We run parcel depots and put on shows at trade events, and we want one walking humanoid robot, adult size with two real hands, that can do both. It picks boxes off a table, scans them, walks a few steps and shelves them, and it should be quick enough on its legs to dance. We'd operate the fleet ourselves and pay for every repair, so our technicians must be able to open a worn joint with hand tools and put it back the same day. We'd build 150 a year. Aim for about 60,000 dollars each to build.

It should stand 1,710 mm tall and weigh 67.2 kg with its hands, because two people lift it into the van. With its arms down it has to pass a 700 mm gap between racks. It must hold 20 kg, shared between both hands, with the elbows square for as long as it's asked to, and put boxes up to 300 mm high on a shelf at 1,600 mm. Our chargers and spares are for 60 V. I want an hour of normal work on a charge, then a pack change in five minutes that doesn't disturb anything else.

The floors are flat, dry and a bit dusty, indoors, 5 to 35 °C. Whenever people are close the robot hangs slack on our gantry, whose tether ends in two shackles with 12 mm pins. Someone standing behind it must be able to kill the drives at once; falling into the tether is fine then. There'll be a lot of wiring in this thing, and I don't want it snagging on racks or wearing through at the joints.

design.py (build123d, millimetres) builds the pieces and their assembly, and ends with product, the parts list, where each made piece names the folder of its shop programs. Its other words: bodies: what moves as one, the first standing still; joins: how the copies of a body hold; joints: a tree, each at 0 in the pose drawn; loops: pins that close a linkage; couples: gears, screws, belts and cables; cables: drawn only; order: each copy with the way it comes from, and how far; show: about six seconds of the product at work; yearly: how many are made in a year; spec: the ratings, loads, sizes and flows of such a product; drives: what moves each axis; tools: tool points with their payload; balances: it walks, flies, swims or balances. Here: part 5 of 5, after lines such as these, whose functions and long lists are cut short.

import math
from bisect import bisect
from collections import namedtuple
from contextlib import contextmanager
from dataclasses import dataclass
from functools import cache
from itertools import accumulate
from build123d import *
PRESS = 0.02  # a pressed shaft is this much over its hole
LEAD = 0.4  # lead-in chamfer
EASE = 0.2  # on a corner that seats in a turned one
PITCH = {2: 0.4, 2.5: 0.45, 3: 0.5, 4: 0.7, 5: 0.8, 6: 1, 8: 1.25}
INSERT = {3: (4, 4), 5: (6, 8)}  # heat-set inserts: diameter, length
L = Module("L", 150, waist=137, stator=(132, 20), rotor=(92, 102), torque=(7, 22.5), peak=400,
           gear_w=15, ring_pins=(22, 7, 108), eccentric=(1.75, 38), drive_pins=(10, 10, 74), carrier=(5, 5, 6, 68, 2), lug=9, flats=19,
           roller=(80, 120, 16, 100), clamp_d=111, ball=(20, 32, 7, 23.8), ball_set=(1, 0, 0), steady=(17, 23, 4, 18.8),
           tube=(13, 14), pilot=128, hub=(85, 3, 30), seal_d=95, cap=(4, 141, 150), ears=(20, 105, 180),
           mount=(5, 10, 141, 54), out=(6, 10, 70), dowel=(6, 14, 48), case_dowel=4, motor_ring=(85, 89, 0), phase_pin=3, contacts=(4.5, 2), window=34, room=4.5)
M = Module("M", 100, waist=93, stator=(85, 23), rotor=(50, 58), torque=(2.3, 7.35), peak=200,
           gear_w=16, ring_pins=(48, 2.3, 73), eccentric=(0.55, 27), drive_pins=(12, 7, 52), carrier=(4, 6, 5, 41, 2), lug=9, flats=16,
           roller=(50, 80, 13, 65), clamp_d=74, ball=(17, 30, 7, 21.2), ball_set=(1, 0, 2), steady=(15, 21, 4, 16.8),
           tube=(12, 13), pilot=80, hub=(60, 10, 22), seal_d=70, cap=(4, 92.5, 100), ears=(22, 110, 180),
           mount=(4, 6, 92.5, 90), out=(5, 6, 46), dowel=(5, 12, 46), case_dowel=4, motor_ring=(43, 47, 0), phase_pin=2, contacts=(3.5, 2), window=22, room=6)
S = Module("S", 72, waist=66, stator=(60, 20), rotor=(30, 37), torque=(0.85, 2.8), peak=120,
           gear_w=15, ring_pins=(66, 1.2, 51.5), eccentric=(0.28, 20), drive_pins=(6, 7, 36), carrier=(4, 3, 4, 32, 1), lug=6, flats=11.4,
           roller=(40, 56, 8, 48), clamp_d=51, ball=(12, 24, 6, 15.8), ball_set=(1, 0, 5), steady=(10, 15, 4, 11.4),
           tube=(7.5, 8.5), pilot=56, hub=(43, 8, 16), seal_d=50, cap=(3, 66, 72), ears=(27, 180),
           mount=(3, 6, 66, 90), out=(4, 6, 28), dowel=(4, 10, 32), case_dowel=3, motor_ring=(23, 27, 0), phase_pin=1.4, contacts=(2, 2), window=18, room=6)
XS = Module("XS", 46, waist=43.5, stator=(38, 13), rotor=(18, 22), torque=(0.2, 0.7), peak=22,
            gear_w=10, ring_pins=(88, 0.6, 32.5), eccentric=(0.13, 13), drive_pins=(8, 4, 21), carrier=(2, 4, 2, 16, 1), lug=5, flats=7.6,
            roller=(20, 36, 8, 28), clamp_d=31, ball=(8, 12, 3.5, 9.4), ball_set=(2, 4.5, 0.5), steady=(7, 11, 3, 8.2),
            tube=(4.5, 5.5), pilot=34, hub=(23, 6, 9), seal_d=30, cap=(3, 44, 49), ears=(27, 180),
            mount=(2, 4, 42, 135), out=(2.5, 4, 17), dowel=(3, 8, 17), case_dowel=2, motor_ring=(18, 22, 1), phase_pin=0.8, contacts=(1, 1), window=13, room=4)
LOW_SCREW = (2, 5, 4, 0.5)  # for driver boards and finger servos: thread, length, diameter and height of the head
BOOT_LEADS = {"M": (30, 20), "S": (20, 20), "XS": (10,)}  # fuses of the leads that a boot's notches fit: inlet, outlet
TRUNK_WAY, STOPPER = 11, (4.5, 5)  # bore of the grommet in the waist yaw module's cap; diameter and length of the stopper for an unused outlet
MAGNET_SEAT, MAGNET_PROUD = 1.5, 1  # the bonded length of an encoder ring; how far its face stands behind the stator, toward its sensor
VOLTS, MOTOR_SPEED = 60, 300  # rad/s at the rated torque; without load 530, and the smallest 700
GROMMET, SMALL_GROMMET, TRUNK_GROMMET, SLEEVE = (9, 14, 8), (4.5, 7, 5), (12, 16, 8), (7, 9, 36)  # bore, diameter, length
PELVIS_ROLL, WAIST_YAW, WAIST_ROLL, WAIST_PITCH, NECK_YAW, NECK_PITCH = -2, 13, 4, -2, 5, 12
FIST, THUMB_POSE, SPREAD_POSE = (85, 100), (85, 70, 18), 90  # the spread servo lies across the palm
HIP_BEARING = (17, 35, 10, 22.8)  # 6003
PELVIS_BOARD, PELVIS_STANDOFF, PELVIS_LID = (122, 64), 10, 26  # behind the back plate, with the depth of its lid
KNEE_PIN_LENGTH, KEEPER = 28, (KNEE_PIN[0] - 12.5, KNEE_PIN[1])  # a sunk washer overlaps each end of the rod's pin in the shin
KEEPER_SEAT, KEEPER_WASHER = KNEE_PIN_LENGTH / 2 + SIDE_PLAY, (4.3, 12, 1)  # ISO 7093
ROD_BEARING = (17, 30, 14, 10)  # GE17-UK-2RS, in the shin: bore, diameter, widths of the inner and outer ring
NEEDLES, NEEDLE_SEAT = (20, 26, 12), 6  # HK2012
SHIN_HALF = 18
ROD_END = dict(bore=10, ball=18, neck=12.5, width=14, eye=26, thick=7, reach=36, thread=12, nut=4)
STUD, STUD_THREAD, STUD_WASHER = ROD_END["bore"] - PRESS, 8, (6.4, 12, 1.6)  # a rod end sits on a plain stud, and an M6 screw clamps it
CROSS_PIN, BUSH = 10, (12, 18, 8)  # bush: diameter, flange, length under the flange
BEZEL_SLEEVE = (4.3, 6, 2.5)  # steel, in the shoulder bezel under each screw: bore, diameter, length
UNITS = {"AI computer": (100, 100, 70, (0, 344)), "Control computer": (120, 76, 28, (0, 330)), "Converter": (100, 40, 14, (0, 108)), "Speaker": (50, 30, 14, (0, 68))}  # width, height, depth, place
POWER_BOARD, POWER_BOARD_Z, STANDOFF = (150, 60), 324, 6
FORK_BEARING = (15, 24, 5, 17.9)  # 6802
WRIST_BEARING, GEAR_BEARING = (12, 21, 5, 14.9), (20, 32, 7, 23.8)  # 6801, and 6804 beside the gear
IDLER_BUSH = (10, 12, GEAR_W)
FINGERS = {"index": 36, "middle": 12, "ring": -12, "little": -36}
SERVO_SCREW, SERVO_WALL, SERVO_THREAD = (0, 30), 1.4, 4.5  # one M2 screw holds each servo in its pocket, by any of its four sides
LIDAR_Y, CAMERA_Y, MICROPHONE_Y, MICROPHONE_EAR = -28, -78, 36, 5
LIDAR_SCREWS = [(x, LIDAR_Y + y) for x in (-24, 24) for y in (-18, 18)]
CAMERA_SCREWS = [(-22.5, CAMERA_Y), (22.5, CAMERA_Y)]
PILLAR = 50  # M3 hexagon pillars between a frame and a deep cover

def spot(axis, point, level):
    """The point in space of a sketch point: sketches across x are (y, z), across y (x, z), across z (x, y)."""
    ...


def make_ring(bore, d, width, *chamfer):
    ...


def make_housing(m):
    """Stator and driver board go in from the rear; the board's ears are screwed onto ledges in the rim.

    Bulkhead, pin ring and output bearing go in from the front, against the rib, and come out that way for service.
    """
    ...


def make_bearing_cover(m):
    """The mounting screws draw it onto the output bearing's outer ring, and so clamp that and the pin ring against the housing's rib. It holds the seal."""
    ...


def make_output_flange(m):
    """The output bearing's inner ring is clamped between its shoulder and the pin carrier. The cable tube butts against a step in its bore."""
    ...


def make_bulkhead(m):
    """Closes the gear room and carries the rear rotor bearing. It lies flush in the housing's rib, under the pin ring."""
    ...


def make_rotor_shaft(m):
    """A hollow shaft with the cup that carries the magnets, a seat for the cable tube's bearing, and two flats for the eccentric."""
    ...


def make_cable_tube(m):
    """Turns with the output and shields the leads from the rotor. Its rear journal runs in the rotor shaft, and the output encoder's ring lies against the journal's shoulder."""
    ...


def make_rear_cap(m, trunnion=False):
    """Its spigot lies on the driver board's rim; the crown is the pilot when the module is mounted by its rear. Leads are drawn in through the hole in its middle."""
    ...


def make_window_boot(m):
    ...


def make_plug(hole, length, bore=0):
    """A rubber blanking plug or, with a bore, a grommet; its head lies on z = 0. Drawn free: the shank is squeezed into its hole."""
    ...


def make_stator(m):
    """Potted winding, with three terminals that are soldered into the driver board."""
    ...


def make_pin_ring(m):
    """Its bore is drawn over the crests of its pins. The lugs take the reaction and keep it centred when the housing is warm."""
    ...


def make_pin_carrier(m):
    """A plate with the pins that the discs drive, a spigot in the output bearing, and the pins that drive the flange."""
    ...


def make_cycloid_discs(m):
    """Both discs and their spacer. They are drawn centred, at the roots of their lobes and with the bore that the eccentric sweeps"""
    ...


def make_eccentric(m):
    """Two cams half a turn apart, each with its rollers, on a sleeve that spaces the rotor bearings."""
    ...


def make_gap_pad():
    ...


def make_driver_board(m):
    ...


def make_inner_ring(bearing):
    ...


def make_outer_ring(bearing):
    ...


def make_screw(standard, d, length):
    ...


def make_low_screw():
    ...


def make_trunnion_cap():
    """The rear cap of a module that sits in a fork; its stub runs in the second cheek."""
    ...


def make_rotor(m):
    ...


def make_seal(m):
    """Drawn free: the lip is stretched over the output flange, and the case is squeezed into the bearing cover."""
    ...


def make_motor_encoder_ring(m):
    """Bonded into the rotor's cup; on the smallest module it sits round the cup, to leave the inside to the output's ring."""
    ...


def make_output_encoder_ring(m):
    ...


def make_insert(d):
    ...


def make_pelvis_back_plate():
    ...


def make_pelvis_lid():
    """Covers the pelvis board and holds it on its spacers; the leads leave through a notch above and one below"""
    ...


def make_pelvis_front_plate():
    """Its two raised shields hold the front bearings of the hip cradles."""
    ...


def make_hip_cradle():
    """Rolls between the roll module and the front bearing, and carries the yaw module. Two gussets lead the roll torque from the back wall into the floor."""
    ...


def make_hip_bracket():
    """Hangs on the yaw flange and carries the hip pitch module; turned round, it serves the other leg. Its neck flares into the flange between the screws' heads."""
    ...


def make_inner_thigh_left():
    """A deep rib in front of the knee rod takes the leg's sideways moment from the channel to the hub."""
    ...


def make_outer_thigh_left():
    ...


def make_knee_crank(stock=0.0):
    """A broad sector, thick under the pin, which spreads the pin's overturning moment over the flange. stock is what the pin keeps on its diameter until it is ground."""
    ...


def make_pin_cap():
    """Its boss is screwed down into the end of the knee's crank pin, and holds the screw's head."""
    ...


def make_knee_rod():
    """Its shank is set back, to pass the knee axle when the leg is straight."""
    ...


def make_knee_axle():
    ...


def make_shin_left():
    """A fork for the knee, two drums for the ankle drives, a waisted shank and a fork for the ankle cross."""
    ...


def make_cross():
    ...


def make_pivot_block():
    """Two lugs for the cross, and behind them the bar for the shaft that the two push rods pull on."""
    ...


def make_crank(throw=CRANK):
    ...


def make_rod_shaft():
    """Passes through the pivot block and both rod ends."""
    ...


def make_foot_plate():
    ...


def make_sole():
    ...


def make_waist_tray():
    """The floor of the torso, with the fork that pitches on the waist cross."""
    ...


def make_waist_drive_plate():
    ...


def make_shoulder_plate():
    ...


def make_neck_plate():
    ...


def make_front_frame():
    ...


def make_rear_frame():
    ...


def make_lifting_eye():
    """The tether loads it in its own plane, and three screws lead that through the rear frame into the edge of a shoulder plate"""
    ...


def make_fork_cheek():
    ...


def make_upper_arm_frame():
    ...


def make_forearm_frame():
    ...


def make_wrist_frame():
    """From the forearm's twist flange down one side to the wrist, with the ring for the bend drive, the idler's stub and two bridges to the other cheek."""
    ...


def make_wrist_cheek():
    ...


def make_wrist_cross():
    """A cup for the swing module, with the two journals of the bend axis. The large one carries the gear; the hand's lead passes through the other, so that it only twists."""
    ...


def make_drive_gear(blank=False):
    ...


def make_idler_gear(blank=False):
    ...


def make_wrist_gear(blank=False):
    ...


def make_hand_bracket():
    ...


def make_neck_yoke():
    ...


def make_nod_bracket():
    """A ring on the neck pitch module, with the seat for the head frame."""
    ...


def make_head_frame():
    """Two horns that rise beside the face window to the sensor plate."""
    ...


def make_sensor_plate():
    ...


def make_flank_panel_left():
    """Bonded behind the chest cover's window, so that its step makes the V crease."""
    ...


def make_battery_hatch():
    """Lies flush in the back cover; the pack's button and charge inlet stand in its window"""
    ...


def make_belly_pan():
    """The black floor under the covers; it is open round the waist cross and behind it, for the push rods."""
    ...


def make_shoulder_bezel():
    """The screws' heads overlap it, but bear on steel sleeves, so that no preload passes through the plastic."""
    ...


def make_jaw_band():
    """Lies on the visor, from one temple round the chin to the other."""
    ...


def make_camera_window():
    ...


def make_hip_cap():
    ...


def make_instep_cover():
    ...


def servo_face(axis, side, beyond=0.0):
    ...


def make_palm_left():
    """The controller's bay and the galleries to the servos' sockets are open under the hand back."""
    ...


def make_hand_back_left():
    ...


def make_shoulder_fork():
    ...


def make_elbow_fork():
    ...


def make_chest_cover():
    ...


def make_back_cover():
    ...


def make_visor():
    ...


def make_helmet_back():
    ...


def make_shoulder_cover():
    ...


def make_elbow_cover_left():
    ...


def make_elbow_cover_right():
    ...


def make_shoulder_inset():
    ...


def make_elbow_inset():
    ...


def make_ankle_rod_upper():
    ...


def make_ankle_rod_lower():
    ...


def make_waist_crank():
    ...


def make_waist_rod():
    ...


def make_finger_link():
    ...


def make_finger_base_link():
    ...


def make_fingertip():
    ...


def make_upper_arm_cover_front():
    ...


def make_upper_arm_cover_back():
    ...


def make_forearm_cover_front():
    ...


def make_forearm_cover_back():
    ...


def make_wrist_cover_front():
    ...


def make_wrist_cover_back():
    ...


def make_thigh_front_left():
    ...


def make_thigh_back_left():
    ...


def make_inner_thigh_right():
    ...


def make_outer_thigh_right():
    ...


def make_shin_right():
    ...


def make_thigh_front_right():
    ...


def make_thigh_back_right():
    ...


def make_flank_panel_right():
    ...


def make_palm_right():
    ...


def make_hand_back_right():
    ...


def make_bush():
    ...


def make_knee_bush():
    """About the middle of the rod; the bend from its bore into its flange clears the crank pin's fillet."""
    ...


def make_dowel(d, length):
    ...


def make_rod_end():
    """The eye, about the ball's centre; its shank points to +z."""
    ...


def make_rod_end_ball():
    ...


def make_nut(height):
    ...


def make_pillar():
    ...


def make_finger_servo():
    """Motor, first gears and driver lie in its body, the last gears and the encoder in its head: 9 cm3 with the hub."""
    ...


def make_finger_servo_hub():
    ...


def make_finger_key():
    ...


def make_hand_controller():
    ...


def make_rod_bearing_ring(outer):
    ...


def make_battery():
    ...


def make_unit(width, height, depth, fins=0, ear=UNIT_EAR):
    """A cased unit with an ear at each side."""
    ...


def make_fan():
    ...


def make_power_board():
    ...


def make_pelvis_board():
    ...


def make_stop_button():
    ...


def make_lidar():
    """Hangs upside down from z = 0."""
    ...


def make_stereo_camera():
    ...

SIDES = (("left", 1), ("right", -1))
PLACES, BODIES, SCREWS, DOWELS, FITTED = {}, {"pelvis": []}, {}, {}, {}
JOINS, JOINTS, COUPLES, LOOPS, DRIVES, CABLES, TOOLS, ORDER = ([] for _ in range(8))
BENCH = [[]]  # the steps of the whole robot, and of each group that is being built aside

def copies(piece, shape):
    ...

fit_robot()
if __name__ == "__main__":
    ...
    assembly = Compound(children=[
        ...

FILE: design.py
        *copies("Rotor bearing M outer ring", make_outer_ring(M.ball)),  # Rotor bearing M outer ring
        *copies("Rotor shaft M", make_rotor_shaft(M)),  # Rotor shaft M
        *copies("Tube bearing M inner ring", make_inner_ring(M.steady)),  # Tube bearing M inner ring
        *copies("Tube bearing M outer ring", make_outer_ring(M.steady)),  # Tube bearing M outer ring
        *copies("Eccentric M", make_eccentric(M)),  # Eccentric M
        *copies("Rotor M", make_rotor(M)),  # Rotor M
        *copies("Motor encoder ring M", make_motor_encoder_ring(M)),  # Motor encoder ring M
        *copies("Housing M", make_housing(M)),  # Housing M
        *copies("Output bearing M inner ring", make_inner_ring(M.roller)),  # Output bearing M inner ring
        *copies("Output bearing M outer ring", make_outer_ring(M.roller)),  # Output bearing M outer ring
        *copies("Output flange M", make_output_flange(M)),  # Output flange M
        *copies("Bearing cover M", make_bearing_cover(M)),  # Bearing cover M
        *copies("Seal M", make_seal(M)),  # Seal M
        *copies("Cable tube M", make_cable_tube(M)),  # Cable tube M
        *copies("Pin ring M", make_pin_ring(M)),  # Pin ring M
        *copies("Cycloid discs M", make_cycloid_discs(M)),  # Cycloid discs M
        *copies("Pin carrier M", make_pin_carrier(M)),  # Pin carrier M
        *copies("Stator M", make_stator(M)),  # Stator M
        *copies("Output encoder ring M", make_output_encoder_ring(M)),  # Output encoder ring M
        *copies("Driver board M", make_driver_board(M)),  # Driver board M
        *copies("Low head screw M2x5", make_low_screw()),  # Low head screw M2x5
        *copies("Rear cap M", make_rear_cap(M)),  # Rear cap M
        *copies("Window boot M", make_window_boot(M)),  # Window boot M
        *copies("Blanking plug M", make_plug(M.tube[1], M.cap_t + 1)),  # Blanking plug M
        *copies("Cap grommet", make_plug(M.tube[1], M.cap_t + 1, TRUNK_WAY)),  # Cap grommet
        *copies("Outlet stopper", make_dowel(*STOPPER)),  # Outlet stopper
        *copies("Pelvis back plate", make_pelvis_back_plate()),  # Pelvis back plate
        *copies("Hip cradle", make_hip_cradle()),  # Hip cradle
        *copies("Pelvis front plate", make_pelvis_front_plate()),  # Pelvis front plate
        *copies("Hip bearing inner ring", make_inner_ring(HIP_BEARING)),  # Hip bearing inner ring
        *copies("Hip bearing outer ring", make_outer_ring(HIP_BEARING)),  # Hip bearing outer ring
        *copies("Pelvis spacer", make_ring(3.2, 6, PELVIS_STANDOFF)),  # Pelvis spacer
        *copies("Pelvis board", make_pelvis_board()),  # Pelvis board
        *copies("Pelvis lid", make_pelvis_lid()),  # Pelvis lid
        *copies("Hip bracket", make_hip_bracket()),  # Hip bracket
        *copies("Grommet", make_ring(*GROMMET, LEAD)),  # Grommet
        *copies("Bulkhead L", make_bulkhead(L)),  # Bulkhead L
        *copies("Rotor bearing L inner ring", make_inner_ring(L.ball)),  # Rotor bearing L inner ring
        *copies("Rotor bearing L outer ring", make_outer_ring(L.ball)),  # Rotor bearing L outer ring
        *copies("Rotor shaft L", make_rotor_shaft(L)),  # Rotor shaft L
        *copies("Tube bearing L inner ring", make_inner_ring(L.steady)),  # Tube bearing L inner ring
        *copies("Tube bearing L outer ring", make_outer_ring(L.steady)),  # Tube bearing L outer ring
        *copies("Eccentric L", make_eccentric(L)),  # Eccentric L
        *copies("Rotor L", make_rotor(L)),  # Rotor L
        *copies("Motor encoder ring L", make_motor_encoder_ring(L)),  # Motor encoder ring L
        *copies("Housing L", make_housing(L)),  # Housing L
        *copies("Output bearing L inner ring", make_inner_ring(L.roller)),  # Output bearing L inner ring
        *copies("Output bearing L outer ring", make_outer_ring(L.roller)),  # Output bearing L outer ring
        *copies("Output flange L", make_output_flange(L)),  # Output flange L
        *copies("Bearing cover L", make_bearing_cover(L)),  # Bearing cover L
        *copies("Seal L", make_seal(L)),  # Seal L
        *copies("Cable tube L", make_cable_tube(L)),  # Cable tube L
        *copies("Pin ring L", make_pin_ring(L)),  # Pin ring L
        *copies("Cycloid discs L", make_cycloid_discs(L)),  # Cycloid discs L
        *copies("Pin carrier L", make_pin_carrier(L)),  # Pin carrier L
        *copies("Stator L", make_stator(L)),  # Stator L
        *copies("Output encoder ring L", make_output_encoder_ring(L)),  # Output encoder ring L
        *copies("Driver board L", make_driver_board(L)),  # Driver board L
        *copies("Rear cap L", make_rear_cap(L)),  # Rear cap L
        *copies("Gap pad", make_gap_pad()),  # Gap pad
        *copies("Hip cap", make_hip_cap()),  # Hip cap
        *copies("Inner thigh left", make_inner_thigh_left()),  # Inner thigh left
        *copies("Foot plate", make_foot_plate()),  # Foot plate
        *copies("Pivot block", make_pivot_block()),  # Pivot block
        *copies("Instep cover", make_instep_cover()),  # Instep cover
        *copies("Insert M3", make_insert(3)),  # Insert M3
        *copies("Sole", make_sole()),  # Sole
        *copies("Bush", make_bush()),  # Bush
        *copies("Cross", make_cross()),  # Cross
        *copies("Cross pin short", make_dowel(CROSS_PIN + 1.5 * PRESS, 24)),  # Cross pin short
        *copies("Shin left", make_shin_left()),  # Shin left
        *copies("Needle bearing", make_ring(*NEEDLES)),  # Needle bearing
        *copies("Cable sleeve", make_ring(*SLEEVE)),  # Cable sleeve
        *copies("Bulkhead S", make_bulkhead(S)),  # Bulkhead S
        *copies("Rotor bearing S inner ring", make_inner_ring(S.ball)),  # Rotor bearing S inner ring
        *copies("Rotor bearing S outer ring", make_outer_ring(S.ball)),  # Rotor bearing S outer ring
        *copies("Rotor shaft S", make_rotor_shaft(S)),  # Rotor shaft S

        *copies("Tube bearing S inner ring", make_inner_ring(S.steady)),  # Tube bearing S inner ring
        *copies("Tube bearing S outer ring", make_outer_ring(S.steady)),  # Tube bearing S outer ring
        *copies("Eccentric S", make_eccentric(S)),  # Eccentric S
        *copies("Rotor S", make_rotor(S)),  # Rotor S
        *copies("Motor encoder ring S", make_motor_encoder_ring(S)),  # Motor encoder ring S
        *copies("Housing S", make_housing(S)),  # Housing S
        *copies("Output bearing S inner ring", make_inner_ring(S.roller)),  # Output bearing S inner ring
        *copies("Output bearing S outer ring", make_outer_ring(S.roller)),  # Output bearing S outer ring
        *copies("Output flange S", make_output_flange(S)),  # Output flange S
        *copies("Bearing cover S", make_bearing_cover(S)),  # Bearing cover S
        *copies("Seal S", make_seal(S)),  # Seal S
        *copies("Cable tube S", make_cable_tube(S)),  # Cable tube S
        *copies("Pin ring S", make_pin_ring(S)),  # Pin ring S
        *copies("Cycloid discs S", make_cycloid_discs(S)),  # Cycloid discs S
        *copies("Pin carrier S", make_pin_carrier(S)),  # Pin carrier S
        *copies("Stator S", make_stator(S)),  # Stator S
        *copies("Output encoder ring S", make_output_encoder_ring(S)),  # Output encoder ring S
        *copies("Driver board S", make_driver_board(S)),  # Driver board S
        *copies("Rear cap S", make_rear_cap(S)),  # Rear cap S
        *copies("Window boot S", make_window_boot(S)),  # Window boot S
        *copies("Blanking plug S", make_plug(S.tube[1], S.cap_t + 1)),  # Blanking plug S
        *copies("Crank", make_crank()),  # Crank
        *copies("Cross pin long", make_dowel(CROSS_PIN + 1.5 * PRESS, 2 * SHIN_HALF)),  # Cross pin long
        *copies("Ankle rod upper", make_ankle_rod_upper()),  # Ankle rod upper
        *copies("Lock nut", make_nut(ROD_END["nut"])),  # Lock nut
        *copies("Rod end", make_rod_end()),  # Rod end
        *copies("Rod end ball", make_rod_end_ball()),  # Rod end ball
        *copies("Rod shaft", make_rod_shaft()),  # Rod shaft
        *copies("Stud washer", make_ring(*STUD_WASHER)),  # Stud washer
        *copies("Ankle rod lower", make_ankle_rod_lower()),  # Ankle rod lower
        *copies("Knee rod", make_knee_rod()),  # Knee rod
        *copies("Knee bush", make_knee_bush()),  # Knee bush
        *copies("Rod bearing inner ring", make_rod_bearing_ring(outer=False)),  # Rod bearing inner ring
        *copies("Rod bearing outer ring", make_rod_bearing_ring(outer=True)),  # Rod bearing outer ring
        *copies("Knee pin", make_dowel(ROD_BEARING[0] + PRESS, KNEE_PIN_LENGTH)),  # Knee pin
        *copies("Knee axle", make_knee_axle()),  # Knee axle
        *copies("Thrust washer", make_ring(20.1, 35, 1)),  # Thrust washer
        *copies("Outer thigh left", make_outer_thigh_left()),  # Outer thigh left
        *copies("Knee crank", make_knee_crank()),  # Knee crank
        *copies("Pin cap", make_pin_cap()),  # Pin cap
        *copies("Thigh front left", make_thigh_front_left()),  # Thigh front left
        *copies("Pillar", make_pillar()),  # Pillar
        *copies("Thigh back left", make_thigh_back_left()),  # Thigh back left
        *copies("Inner thigh right", make_inner_thigh_right()),  # Inner thigh right
        *copies("Shin right", make_shin_right()),  # Shin right
        *copies("Outer thigh right", make_outer_thigh_right()),  # Outer thigh right
        *copies("Thigh front right", make_thigh_front_right()),  # Thigh front right
        *copies("Thigh back right", make_thigh_back_right()),  # Thigh back right
        *copies("Waist block", make_pivot_block()),  # Waist block
        *copies("Trunk grommet", make_ring(*TRUNK_GROMMET, LEAD)),  # Trunk grommet
        *copies("Waist tray", make_waist_tray()),  # Waist tray
        *copies("Inertial unit", make_unit(24, 24, 12)),  # Inertial unit
        *copies("Belly pan", make_belly_pan()),  # Belly pan
        *copies("Front frame", make_front_frame()),  # Front frame
        *copies("Waist drive plate", make_waist_drive_plate()),  # Waist drive plate
        *copies("Waist crank", make_waist_crank()),  # Waist crank
        *copies("Waist rod", make_waist_rod()),  # Waist rod
        *copies("Shoulder plate", make_shoulder_plate()),  # Shoulder plate
        *copies("Shoulder bezel", make_shoulder_bezel()),  # Shoulder bezel
        *copies("Bezel sleeve", make_ring(*BEZEL_SLEEVE)),  # Bezel sleeve
        *copies("Neck plate", make_neck_plate()),  # Neck plate
        *copies("Bulkhead XS", make_bulkhead(XS)),  # Bulkhead XS
        *copies("Rotor bearing XS inner ring", make_inner_ring(XS.ball)),  # Rotor bearing XS inner ring
        *copies("Rotor bearing XS outer ring", make_outer_ring(XS.ball)),  # Rotor bearing XS outer ring
        *copies("Rotor shaft XS", make_rotor_shaft(XS)),  # Rotor shaft XS
        *copies("Tube bearing XS inner ring", make_inner_ring(XS.steady)),  # Tube bearing XS inner ring
        *copies("Tube bearing XS outer ring", make_outer_ring(XS.steady)),  # Tube bearing XS outer ring
        *copies("Eccentric XS", make_eccentric(XS)),  # Eccentric XS
        *copies("Rotor XS", make_rotor(XS)),  # Rotor XS
        *copies("Motor encoder ring XS", make_motor_encoder_ring(XS)),  # Motor encoder ring XS
        *copies("Housing XS", make_housing(XS)),  # Housing XS
        *copies("Output bearing XS inner ring", make_inner_ring(XS.roller)),  # Output bearing XS inner ring
        *copies("Output bearing XS outer ring", make_outer_ring(XS.roller)),  # Output bearing XS outer ring
        *copies("Output flange XS", make_output_flange(XS)),  # Output flange XS
        *copies("Bearing cover XS", make_bearing_cover(XS)),  # Bearing cover XS
        *copies("Seal XS", make_seal(XS)),  # Seal XS
        *copies("Cable tube XS", make_cable_tube(XS)),  # Cable tube XS
        *copies("Pin ring XS", make_pin_ring(XS)),  # Pin ring XS
        *copies("Cycloid discs XS", make_cycloid_discs(XS)),  # Cycloid discs XS
        *copies("Pin carrier XS", make_pin_carrier(XS)),  # Pin carrier XS
        *copies("Stator XS", make_stator(XS)),  # Stator XS
        *copies("Output encoder ring XS", make_output_encoder_ring(XS)),  # Output encoder ring XS
        *copies("Driver board XS", make_driver_board(XS)),  # Driver board XS
        *copies("Rear cap XS", make_rear_cap(XS)),  # Rear cap XS
        *copies("Window boot XS", make_window_boot(XS)),  # Window boot XS
        *copies("Blanking plug XS", make_plug(XS.tube[1], XS.cap_t)),  # Blanking plug XS
        *copies("AI computer", make_unit(*UNITS["AI computer"][:3], fins=11)),  # AI computer
        *copies("Control computer", make_unit(*UNITS["Control computer"][:3], fins=13)),  # Control computer
        *copies("Converter", make_unit(*UNITS["Converter"][:3], fins=11)),  # Converter
        *copies("Speaker", make_unit(*UNITS["Speaker"][:3])),  # Speaker
        *copies("Rear frame", make_rear_frame()),  # Rear frame
        *copies("Lifting eye", make_lifting_eye()),  # Lifting eye
        *copies("Fan", make_fan()),  # Fan
        *copies("Board spacer", make_ring(3.2, 6, STANDOFF)),  # Board spacer
        *copies("Power board", make_power_board()),  # Power board
        *copies("Battery", make_battery()),  # Battery
        *copies("Battery hatch", make_battery_hatch()),  # Battery hatch
        *copies("Chest cover", make_chest_cover()),  # Chest cover
        *copies("Flank panel left", make_flank_panel_left()),  # Flank panel left
        *copies("Flank panel right", make_flank_panel_right()),  # Flank panel right
        *copies("Back cover", make_back_cover()),  # Back cover
        *copies("Stop button", make_stop_button()),  # Stop button
        *copies("Stop button nut", make_ring(22, 29, 6)),  # Stop button nut
        *copies("Upper arm frame", make_upper_arm_frame()),  # Upper arm frame
        *copies("Trunnion cap", make_trunnion_cap()),  # Trunnion cap
        *copies("Upper arm cover front", make_upper_arm_cover_front()),  # Upper arm cover front
        *copies("Upper arm cover back", make_upper_arm_cover_back()),  # Upper arm cover back
        *copies("Shoulder fork", make_shoulder_fork()),  # Shoulder fork
        *copies("Fork cheek", make_fork_cheek()),  # Fork cheek
        *copies("Fork bearing inner ring", make_inner_ring(FORK_BEARING)),  # Fork bearing inner ring
        *copies("Fork bearing outer ring", make_outer_ring(FORK_BEARING)),  # Fork bearing outer ring
        *copies("Shoulder cover", make_shoulder_cover()),  # Shoulder cover
        *copies("Shoulder inset", make_shoulder_inset()),  # Shoulder inset
        *copies("Forearm frame", make_forearm_frame()),  # Forearm frame
        *copies("Forearm cover front", make_forearm_cover_front()),  # Forearm cover front
        *copies("Forearm cover back", make_forearm_cover_back()),  # Forearm cover back
        *copies("Elbow fork", make_elbow_fork()),  # Elbow fork
        *copies("Elbow cover left", make_elbow_cover_left()),  # Elbow cover left
        *copies("Elbow inset", make_elbow_inset()),  # Elbow inset
        *copies("Elbow cover right", make_elbow_cover_right()),  # Elbow cover right
        *copies("Wrist frame", make_wrist_frame()),  # Wrist frame
        *copies("Small grommet", make_ring(*SMALL_GROMMET, LEAD)),  # Small grommet
        *copies("Wrist bearing inner ring", make_inner_ring(WRIST_BEARING)),  # Wrist bearing inner ring
        *copies("Wrist bearing outer ring", make_outer_ring(WRIST_BEARING)),  # Wrist bearing outer ring
        *copies("Wrist gear bearing inner ring", make_inner_ring(GEAR_BEARING)),  # Wrist gear bearing inner ring
        *copies("Wrist gear bearing outer ring", make_outer_ring(GEAR_BEARING)),  # Wrist gear bearing outer ring
        *copies("Wrist cross", make_wrist_cross()),  # Wrist cross
        *copies("Wrist cheek", make_wrist_cheek()),  # Wrist cheek
        *copies("Wrist gear", make_wrist_gear()),  # Wrist gear
        *copies("Keeper washer", make_ring(*KEEPER_WASHER)),  # Keeper washer
        *copies("Idler gear", make_idler_gear()),  # Idler gear
        *copies("Idler bush", make_ring(IDLER_BUSH[0], IDLER_BUSH[1] + 2 * PRESS, IDLER_BUSH[2], EASE)),  # Idler bush
        *copies("Drive gear", make_drive_gear()),  # Drive gear
        *copies("Wrist cover front", make_wrist_cover_front()),  # Wrist cover front
        *copies("Wrist cover back", make_wrist_cover_back()),  # Wrist cover back
        *copies("Palm left", make_palm_left()),  # Palm left
        *copies("Insert M5", make_insert(5)),  # Insert M5
        *copies("Hand controller", make_hand_controller()),  # Hand controller
        *copies("Hand back left", make_hand_back_left()),  # Hand back left
        *copies("Finger servo", make_finger_servo()),  # Finger servo
        *copies("Finger servo hub", make_finger_servo_hub()),  # Finger servo hub
        *copies("Finger link", make_finger_link()),  # Finger link
        *copies("Finger key", make_finger_key()),  # Finger key
        *copies("Fingertip", make_fingertip()),  # Fingertip
        *copies("Finger base link", make_finger_base_link()),  # Finger base link
        *copies("Hand bracket", make_hand_bracket()),  # Hand bracket
        *copies("Palm right", make_palm_right()),  # Palm right
        *copies("Hand back right", make_hand_back_right()),  # Hand back right
        *copies("Neck yoke", make_neck_yoke()),  # Neck yoke
        *copies("Nod bracket", make_nod_bracket()),  # Nod bracket
        *copies("Head frame", make_head_frame()),  # Head frame
        *copies("Sensor plate", make_sensor_plate()),  # Sensor plate
        *copies("Lidar", make_lidar()),  # Lidar
        *copies("Stereo camera", make_stereo_camera()),  # Stereo camera
        *copies("Microphone array", make_unit(44, 30, 7, ear=MICROPHONE_EAR)),  # Microphone array
        *copies("Visor", make_visor()),  # Visor
        *copies("Camera window", make_camera_window()),  # Camera window
        *copies("Jaw band", make_jaw_band()),  # Jaw band
        *copies("Helmet back", make_helmet_back()),  # Helmet back
        *copies("Cap screw M2x6", make_screw("ISO4762", 2, 6)),  # Cap screw M2x6
        *copies("Cap screw M2x8", make_screw("ISO4762", 2, 8)),  # Cap screw M2x8
        *copies("Cap screw M2x10", make_screw("ISO4762", 2, 10)),  # Cap screw M2x10
        *copies("Cap screw M2.5x10", make_screw("ISO4762", 2.5, 10)),  # Cap screw M2.5x10
        *copies("Button screw M3x8", make_screw("ISO7380", 3, 8)),  # Button screw M3x8
        *copies("Cap screw M3x8", make_screw("ISO4762", 3, 8)),  # Cap screw M3x8
        *copies("Cap screw M3x10", make_screw("ISO4762", 3, 10)),  # Cap screw M3x10
        *copies("Button screw M3x12", make_screw("ISO7380", 3, 12)),  # Button screw M3x12
        *copies("Cap screw M3x12", make_screw("ISO4762", 3, 12)),  # Cap screw M3x12
        *copies("Button screw M3x14", make_screw("ISO7380", 3, 14)),  # Button screw M3x14
        *copies("Cap screw M3x14", make_screw("ISO4762", 3, 14)),  # Cap screw M3x14
        *copies("Button screw M3x16", make_screw("ISO7380", 3, 16)),  # Button screw M3x16
        *copies("Cap screw M3x16", make_screw("ISO4762", 3, 16)),  # Cap screw M3x16
        *copies("Button screw M3x20", make_screw("ISO7380", 3, 20)),  # Button screw M3x20
        *copies("Button screw M3x25", make_screw("ISO7380", 3, 25)),  # Button screw M3x25
        *copies("Button screw M4x8", make_screw("ISO7380", 4, 8)),  # Button screw M4x8
        *copies("Cap screw M4x8", make_screw("ISO4762", 4, 8)),  # Cap screw M4x8
        *copies("Button screw M4x10", make_screw("ISO7380", 4, 10)),  # Button screw M4x10
        *copies("Cap screw M4x10", make_screw("ISO4762", 4, 10)),  # Cap screw M4x10
        *copies("Button screw M4x12", make_screw("ISO7380", 4, 12)),  # Button screw M4x12
        *copies("Cap screw M4x12", make_screw("ISO4762", 4, 12)),  # Cap screw M4x12
        *copies("Cap screw M4x14", make_screw("ISO4762", 4, 14)),  # Cap screw M4x14
        *copies("Cap screw M4x16", make_screw("ISO4762", 4, 16)),  # Cap screw M4x16
        *copies("Cap screw M4x20", make_screw("ISO4762", 4, 20)),  # Cap screw M4x20
        *copies("Cap screw M4x25", make_screw("ISO4762", 4, 25)),  # Cap screw M4x25
        *copies("Button screw M5x10", make_screw("ISO7380", 5, 10)),  # Button screw M5x10
        *copies("Button screw M5x12", make_screw("ISO7380", 5, 12)),  # Button screw M5x12
        *copies("Cap screw M5x12", make_screw("ISO4762", 5, 12)),  # Cap screw M5x12
        *copies("Cap screw M5x14", make_screw("ISO4762", 5, 14)),  # Cap screw M5x14
        *copies("Button screw M5x16", make_screw("ISO7380", 5, 16)),  # Button screw M5x16
        *copies("Cap screw M5x16", make_screw("ISO4762", 5, 16)),  # Cap screw M5x16
        *copies("Cap screw M5x30", make_screw("ISO4762", 5, 30)),  # Cap screw M5x30
        *copies("Button screw M6x8", make_screw("ISO7380", 6, 8)),  # Button screw M6x8
        *copies("Cap screw M6x10", make_screw("ISO4762", 6, 10)),  # Cap screw M6x10
        *copies("Cap screw M6x14", make_screw("ISO4762", 6, 14)),  # Cap screw M6x14
        *copies("Button screw M8x20", make_screw("ISO7380", 8, 20)),  # Button screw M8x20
        *copies("Dowel 2x12", make_dowel(2 + PRESS, 12)),  # Dowel 2x12
        *copies("Dowel 3x8", make_dowel(3 + PRESS, 8)),  # Dowel 3x8
        *copies("Dowel 3x12", make_dowel(3 + PRESS, 12)),  # Dowel 3x12
        *copies("Dowel 4x10", make_dowel(4 + PRESS, 10)),  # Dowel 4x10
        *copies("Dowel 4x12", make_dowel(4 + PRESS, 12)),  # Dowel 4x12
        *copies("Dowel 5x12", make_dowel(5 + PRESS, 12)),  # Dowel 5x12
        *copies("Dowel 6x14", make_dowel(6 + PRESS, 14)),  # Dowel 6x14
        *copies("Dowel 8x24", make_dowel(8 + PRESS, 24)),  # Dowel 8x24
    ])


def made(material, finish, *names):
    return {name: {"folder": name.lower().replace(" ", "_"), "material": material, "finish": finish} for name in names}


def bought(name, material, finish=None, **more):
    return {"bought": name, "material": material, "finish": finish or material} | more


def both(*names):
    return [f"{name} {side}" for name in names for side, _ in SIDES]


def thread(male, d, start, end, at=(0, 0), pitch=None):
    return {"male": male, "d": d, "pitch": pitch or PITCH[d], "from": [*at, start], "to": [*at, end]}


def rings(kind, entry, grams=(None, None)):
    return {f"{kind} {which} ring": entry | ({"grams": g} if g else {}) for which, g in zip(("inner", "outer"), grams)}


def module_pieces(m, roller, ball, steady, grams):
    """grams: stator, rotor, inner and outer ring of the output bearing. The reducer weighs what its steel does."""
    n = m.name
    motor = f"frameless brushless motor {m.stator[0]} x {m.stator[1]}, {VOLTS} V {m.watts:.0f} W, {m.torque[0]} N m rated, {m.torque[1]} N m peak"
    gears = f"hollow cycloidal reducer set {m.roller[1]} x {m.gear_w}, {m.ratio}:1, {m.ring_pins[0]} pins and two discs, hardened and ground"
    magnet = lambda d, t, poles: bought(f"encoder magnet ring {d} x {t:g} with a screening rim, N42SH, {poles}", "magnet NdFeB", "dark grey plastic")
    return (made(ALLOY, BLACK, f"Housing {n}", f"Bearing cover {n}", f"Rear cap {n}") | made(ALLOY, BRIGHT, f"Output flange {n}", f"Bulkhead {n}", f"Rotor shaft {n}")
            | made("stainless steel 303", "stainless steel", f"Cable tube {n}") | made("FR4", "green plastic", f"Driver board {n}")
            | rings(f"Output bearing {n}", bought(f"crossed roller bearing {roller}", "steel"), grams[2:]) | rings(f"Rotor bearing {n}", bought(ball, "steel"))
            | rings(f"Tube bearing {n}", bought("ball bearing {} {} x {} x {}".format(steady, *m.steady), "steel"))
            | {f"{part} {n}": bought(gears, "steel") for part in ("Pin ring", "Cycloid discs", "Pin carrier", "Eccentric")}
            | {f"Stator {n}": bought(motor, "copper", grams=grams[0]), f"Rotor {n}": bought(motor, "steel", grams=grams[1]),
               f"Seal {n}": bought(f"rotary lip seal {m.hub[0]} x {m.seal_d} x 3", "rubber NBR", "black rubber"),  # a thin series, made to order
               f"Motor encoder ring {n}": magnet(m.motor_ring[1], m.motor_ring_t, "as many poles on its face as the rotor has"),
               f"Output encoder ring {n}": magnet(m.output_ring_d, MAGNET_SEAT + MAGNET_PROUD, "magnetised across its diameter")})


ALLOY, BLACK, BRIGHT, WHITE = "aluminium 7075-T6", "black anodised", "aluminium", "#ececf0 paint"
FINGER_SERVO = "steel-geared finger servo 17 x 20 x 41, 24 V 6 W, 1.5 N m, with its own driver and encoder and two four-pin RS-485 bus sockets"
LIFT = {"left shoulder pitch": -35, "right shoulder pitch": -43, "left shoulder roll": 12, "right shoulder roll": -7, "left forearm twist": -70, "right forearm twist": 65}
OPEN_THUMBS = {f"{side} thumb {joint}": -angle for side, _ in SIDES for joint, angle in zip(("root", "tip"), THUMB_POSE[1:])}
OPEN_HANDS = {f"{side} {digit} {joint}": -angle for side, _ in SIDES for digit in FINGERS for joint, angle in zip(("root", "tip"), FIST)}
STEP = {side: {f"{side} {joint}": angle for joint, angle in (("hip pitch", -45), ("knee", 65), ("ankle pitch", -15), ("ankle roll", 6 * s), ("hip roll", -6 * s), ("hip yaw", 10 * s))}
        for side, s in SIDES}

product = {
    "name": "Full-size bipedal humanoid robot",
    "yearly": 150,
    "balances": True,
    "pieces": {
        **module_pieces(L, "RB8016", "BEARING 6804", "6703", (760, 210, 290, 410)),  # C0 42 kN, against 34 kN from the knee rod at its worst
        **module_pieces(M, "RB5013", "BEARING 6903", "6702", (400, 110, 110, 160)),  # 670 N m of static tilt, against 360 at hip yaw
        **module_pieces(S, "RA4008", "BEARING 6901", "6700", (205, 50, 30, 36)),
        **module_pieces(XS, "RB2008", "ball bearing MR128 8 x 12 x 3.5", "MR117", (58, 11, 17, 23)),
        **made(ALLOY, BLACK, "Trunnion cap", "Pelvis core", "Pelvis back plate", "Pelvis front plate", "Hip cradle", "Waist tray", "Shoulder fork", "Elbow fork", "Fork cheek",
               "Upper arm frame", "Forearm frame", "Neck yoke", "Nod bracket", "Head frame", *both("Inner thigh", "Outer thigh")),
        **made(ALLOY, BRIGHT, "Hip bracket", "Pivot block", "Lifting eye", "Foot plate", "Waist drive plate", "Shoulder plate",
               "Wrist frame", "Wrist cheek", "Wrist cross", "Hand bracket", *both("Shin")),
        "Waist block": {"folder": "pivot_block", "material": ALLOY, "finish": BLACK},
        **made("aluminium 6061-T6", BRIGHT, "Front frame", "Rear frame", "Neck plate", "Sensor plate"),
        **made("alloy steel 42CrMo4", "blackened steel", "Knee crank", "Knee rod", "Cross", "Rod shaft"),  # all 42CrMo4 is bought quenched and tempered
        **made("alloy steel 42CrMo4", "zinc steel", "Crank", "Waist crank"),
        **made("case-hardening steel 16MnCr5", "steel", "Drive gear", "Idler gear", "Wrist gear"),
        **made("bearing steel 100Cr6", "steel", "Knee axle"),
        **made("phosphor bronze", "bronze", "Pin cap"),
        **made("stainless steel 303", "stainless steel", "Ankle rod upper", "Ankle rod lower", "Waist rod"),
        **made("PC-ABS", WHITE, "Chest cover", "Back cover", "Shoulder cover", "Upper arm cover front", "Upper arm cover back",
               "Forearm cover front", "Forearm cover back", "Wrist cover front", "Wrist cover back", *both("Elbow cover", "Thigh front", "Thigh back")),
        **made("PC-ABS", "#0c0d14 paint", "Visor", "Helmet back", "Hip cap"),
        **made("PA12", WHITE, "Jaw band", "Instep cover", "Battery hatch", *both("Hand back")),
        **made("PA12", "#0c0d14 paint", "Shoulder bezel", "Belly pan", "Pelvis lid"),
        **made("PA12", "#2a2933 paint", "Shoulder inset", "Elbow inset"),
        **made("PA12", "#a9abb3 paint", *both("Flank panel")),
        **made("PA12", "#8f94a6 paint", "Finger link", "Finger base link", "Fingertip", *both("Palm")),
        **made("PC", "#1b2030 plastic", "Camera window"),
        **made("rubber NR", "black rubber", "Sole"),
        **made("TPE", "black rubber", *(f"Window boot {size}" for size in BOOT_LEADS)),
        **made("FR4", "green plastic", "Power board", "Pelvis board"),
        **rings("Hip bearing", {"bought": "BEARING 6003"}),
        **rings("Fork bearing", {"bought": "BEARING 6802"}),
        **rings("Wrist bearing", {"bought": "BEARING 6801"}),
        **rings("Wrist gear bearing", {"bought": "BEARING 6804"}),  # C0 2.5 kN, against 1.4 from the gear
        **rings("Rod bearing", bought("spherical plain bearing GE17-UK-2RS 17 x 30 x 14, PTFE lined", "steel")),  # C 48 kN, against the rod's 22
        **{name: {"bought": f"{standard} M{d}x{length}"} for name, (standard, d, length) in SCREWS.items()},
        **{name: bought(f"hardened dowel ISO 8734 {d} x {length}", "steel") for name, (d, length) in DOWELS.items()},
        **{f"Insert M{d}": {"bought": f"INSERT M{d}x{size[1]}"} for d, size in INSERT.items()},
        "Needle bearing": bought("drawn cup needle bearing HK2012", "steel", grams=14),
        "Thrust washer": bought("thrust washer AS2035", "steel"),
        "Bush": bought("flanged plain bush 10 x 12 x 9, PTFE lined", "bronze", "steel"),
        "Cross pin short": bought("hardened dowel ISO 8734 10 x 24", "steel"),
        "Cross pin long": bought("hardened dowel ISO 8734 10 x 36", "steel"),
        "Knee pin": bought("hardened and ground pin 17 m6 x 28", "steel"),
        "Knee bush": bought("flanged plain bush 25 x 28 x 11.5, PTFE lined", "bronze", "steel"),  # 105 MPa at the rod's 22 kN, of the 140 that it bears in motion
        "Finger key": bought("parallel key DIN 6885 B 5 x 5 x 20", "steel"),  # serves as a square shaft
        "Rod end": bought("rod end, bore 10, female M8 shank, wide angle of 23 degrees", "steel", threads=[thread(False, 8, ROD_END["reach"], ROD_END["reach"] - ROD_END["thread"] - 4)]),
        "Rod end ball": bought("rod end, bore 10, female M8 shank, wide angle of 23 degrees", "steel"),
        "Lock nut": {"bought": "ISO4035 M8"},
        "Stud washer": {"bought": "ISO7089 M6"},
        "Keeper washer": bought("large washer ISO 7093 4.3 x 12", "steel"),
        "Pillar": bought("hexagon pillar M3 x 50, male and female", "aluminium", threads=[thread(True, 3, 0, -INSERT[3][1]), thread(False, 3, PILLAR, PILLAR - 8)]),
        "Grommet": bought("rubber cable grommet 9 x 14 x 8", "rubber CR", "black rubber"),
        "Small grommet": bought("rubber cable grommet 4.5 x 7 x 5", "rubber CR", "black rubber"),
        "Trunk grommet": bought("rubber cable grommet 12 x 16 x 8", "rubber CR", "black rubber"),
        "Cap grommet": bought("rubber cable grommet 11 x 13 x 4, flanged", "rubber CR", "black rubber"),
        **{f"Blanking plug {m.name}": bought(f"rubber blanking plug for a {m.tube[1]} mm hole", "rubber CR", "black rubber") for m in (M, S, XS)},
        "Outlet stopper": bought("rubber sealing plug 4.5 x 5", "rubber CR", "black rubber"),
        "Low head screw M2x5": bought("ultra-low head socket screw M2 x 5", "steel", threads=[thread(True, LOW_SCREW[0], 0, -LOW_SCREW[1])]),
        "Cable sleeve": bought("rubber cable sleeve 7 x 9 x 36", "rubber CR", "black rubber"),
        "Bezel sleeve": bought("steel spacer sleeve 6 x 4.3 x 2.5", "steel"),
        "Board spacer": bought("spacer 6 x 3.2 x 6", "PA6", "white plastic"),
        "Pelvis spacer": bought("spacer 6 x 3.2 x 10", "PA6", "white plastic"),
        "Idler bush": bought("plain bush 10 x 12 x 7, PTFE lined", "bronze", "steel"),
        "Gap pad": bought("self-adhesive thermal pad, 8 W/mK, cut to shape", "silicone", "grey rubber"),
        "Finger servo": bought(FINGER_SERVO, "steel", "black plastic", grams=30,
                               threads=[{"male": False, "d": 2, "pitch": PITCH[2], "from": spot(axis, SERVO_SCREW, servo_face(axis, side)),
                                         "to": spot(axis, SERVO_SCREW, servo_face(axis, side, -SERVO_THREAD))} for axis in "xy" for side in (-1, 1)]),
        "Finger servo hub": bought(FINGER_SERVO, "steel", grams=4),
        "Hand controller": bought("servo bus controller, CAN to five RS-485 ports, 60 V in, 24 V 70 W out", "aluminium", "black plastic", grams=35),
        "Battery": bought("lithium-ion battery pack 60 V 15 Ah, 150 A peak, in a metal case, with keyed plug, on-off switch, charge inlet, protection board, fuse and thermistor",
                          "aluminium", "dark grey plastic", grams=5600),
        "AI computer": bought("AI computer module 275 TOPS, 24 V 60 W, with heat sink", "aluminium", BLACK, grams=850),
        "Control computer": bought("control computer 80 TOPS, 24 V 35 W, with heat sink and stop radio", "aluminium", BLACK, grams=380),
        "Converter": bought("DC converter 60 V to 24 V 200 W", "aluminium", grams=120),
        "Speaker": bought("speaker 4 ohm 3 W", "ABS", "black plastic", grams=30),
        "Inertial unit": bought("inertial measurement unit 5 V", "aluminium", "red paint", grams=18),
        "Fan": bought("fan 40 x 10, 24 V 2 W", "PBT-GF30", "black plastic", grams=16),
        "Lidar": bought("360 degree lidar 65 x 65 x 60, 24 V 7 W", "aluminium", "#14161c plastic", grams=265, threads=[thread(False, 3, 0, -7, p) for p in LIDAR_SCREWS]),
        "Stereo camera": bought("stereo depth camera 90 x 25 x 25, 5 V 3 W", "aluminium", grams=72, threads=[thread(False, 3, 0, -7, p) for p in CAMERA_SCREWS]),
        "Microphone array": bought("microphone array 5 V", "ABS", "black plastic", grams=14),
        "Stop button": bought("emergency stop switch 22 mm, latching, 60 V 1 A", "PA6", "red plastic", grams=30, threads=[thread(True, 22, 0, -14, pitch=1)]),
        "Stop button nut": bought("panel nut M22 x 1", "PA6", "black plastic", threads=[thread(False, 22, 0, 6, pitch=1)]),
    },
    "bodies": BODIES,
    # Bearings and dowels go in with retaining compound too. Dowels, bushes and keys are drawn over size by the interference of their seats
    "joins": JOINS,
    # At ankles, waist and neck the two ranges share one travel, and the controller keeps out of its corners; each is listed in full
    "joints": JOINTS,
    "loops": LOOPS,
    "couples": COUPLES,
    "drives": DRIVES,
    # 10 kg on each palm with the elbows square asks 41 N m of the elbow's rated 46, and 12.3 of the wrist's 14. At full reach it is over those of shoulder roll and waist, and is held for seconds only.
    "tools": TOOLS,

    # Rails
    #   60 V, 150 A peak: battery to power board on 16 mm2. The pack's own button switches the whole robot, with a precharge, and it is charged in place.
    #     The board has five fused outlets; the stop button opens the main switch in their return, and its latching plug fits no other socket.
    #     When the button is released, a resistor charges the drivers' capacitors before that switch closes
    #   60 V, 80 A: trunk on 6 mm contacts, through the waist yaw bore to the pelvis board. That has a fused outlet for waist yaw (20 A) and, on each side,
    #     for hip roll with hip yaw (30 A), for hip pitch (40 A), and for the knee with both ankle drives (50 A)
    #   60 V, 30 A each: along each arm: shoulder pitch, roll, twist, elbow, forearm twist, two wrist drives, hand controller
    #   60 V, 20 A: the two waist drives.  60 V, 5 A: neck yaw and neck pitch
    #   24 V, 8 A: converter, fed ahead of the main switch, to both computers and, through the power board, both fans
    #   24 V, 3 A: each hand controller to its five digits; in a digit the servos are chained on four cores, and each answers to its own RS-485 address
    #   24 V and 5 V, 3 A: the computers' ports to the sensors
    # A driver has one inlet and one outlet, each for one plug with two power cores and the CAN pair. Contacts of 4.5, 3.5, 2 and 1 mm bear 60, 35, 20 and 10 A.
    # The outlet is fused on the board, L and M with 20 A and S with 10 A, so every core has a fuse of its own size ahead of it. The fuses are slow, and pass the motors' peaks.
    # Cores are drawn through bores and grommets with their bare crimp contacts, which then click into the keyed plugs.
    # Each motor is soldered to the driver board behind it, which reads its two encoder rings and has a thermistor facing the winding.
    # No joint has a brake: the stop button lets the robot fall into its tether, and the stop radio makes it crouch first.
    # The controller keeps the sum of the drives' currents within these figures; they never all peak at once.
    # Six isolated CAN ports of the control computer reach the outlets through a header on each board: four on the power board, two on the pelvis board.
    # The last outlet of each bus takes a blanking plug with the terminating resistor.
    # The inertial unit and the speaker hang on the control computer; lidar (24 V, Ethernet), stereo camera (USB 3) and microphones (USB 2) on the AI computer,
    # each by one bundle that holds its supply, return and data.
    "cables": CABLES,
    "order": ORDER + BENCH[0],
    "show": [
        {"move": OPEN_THUMBS, "seconds": 0.3},
        {"move": LIFT | OPEN_HANDS | {"left elbow": -30, "right elbow": -30, "waist pitch": 14, "waist yaw": -WAIST_YAW}, "seconds": 1.3},
        {"move": dict.fromkeys(OPEN_HANDS, -35) | {"left wrist bend": -20, "right wrist bend": -20}, "seconds": 0.6},
        {"move": {"left elbow": -85, "right elbow": -85, "left shoulder pitch": -12, "right shoulder pitch": -20, "waist pitch": 0, "neck pitch": -NECK_PITCH}, "seconds": 1},
        {"move": STEP["left"] | {"waist yaw": 5, "neck yaw": 25, "waist roll": -8}, "seconds": 0.7},
        {"move": dict.fromkeys(STEP["left"], 0) | {"waist roll": -2}, "seconds": 0.5},
        {"move": STEP["right"] | {"waist yaw": 25, "waist roll": 4}, "seconds": 0.7},
        {"move": dict.fromkeys(STEP["right"], 0) | {"waist yaw": 35, "neck yaw": 0, "waist roll": 0}, "seconds": 0.5},
        {"move": OPEN_HANDS | {"left shoulder pitch": -75, "right shoulder pitch": -83, "left elbow": -20, "right elbow": -20, "left arm twist": 15, "right arm twist": -15,
                               "left wrist swing": 15, "right wrist swing": -15}, "seconds": 1.2},
    ],
    "spec": {"grams": 67200, "volts": VOLTS, "size": [None, None, 1710]},
}
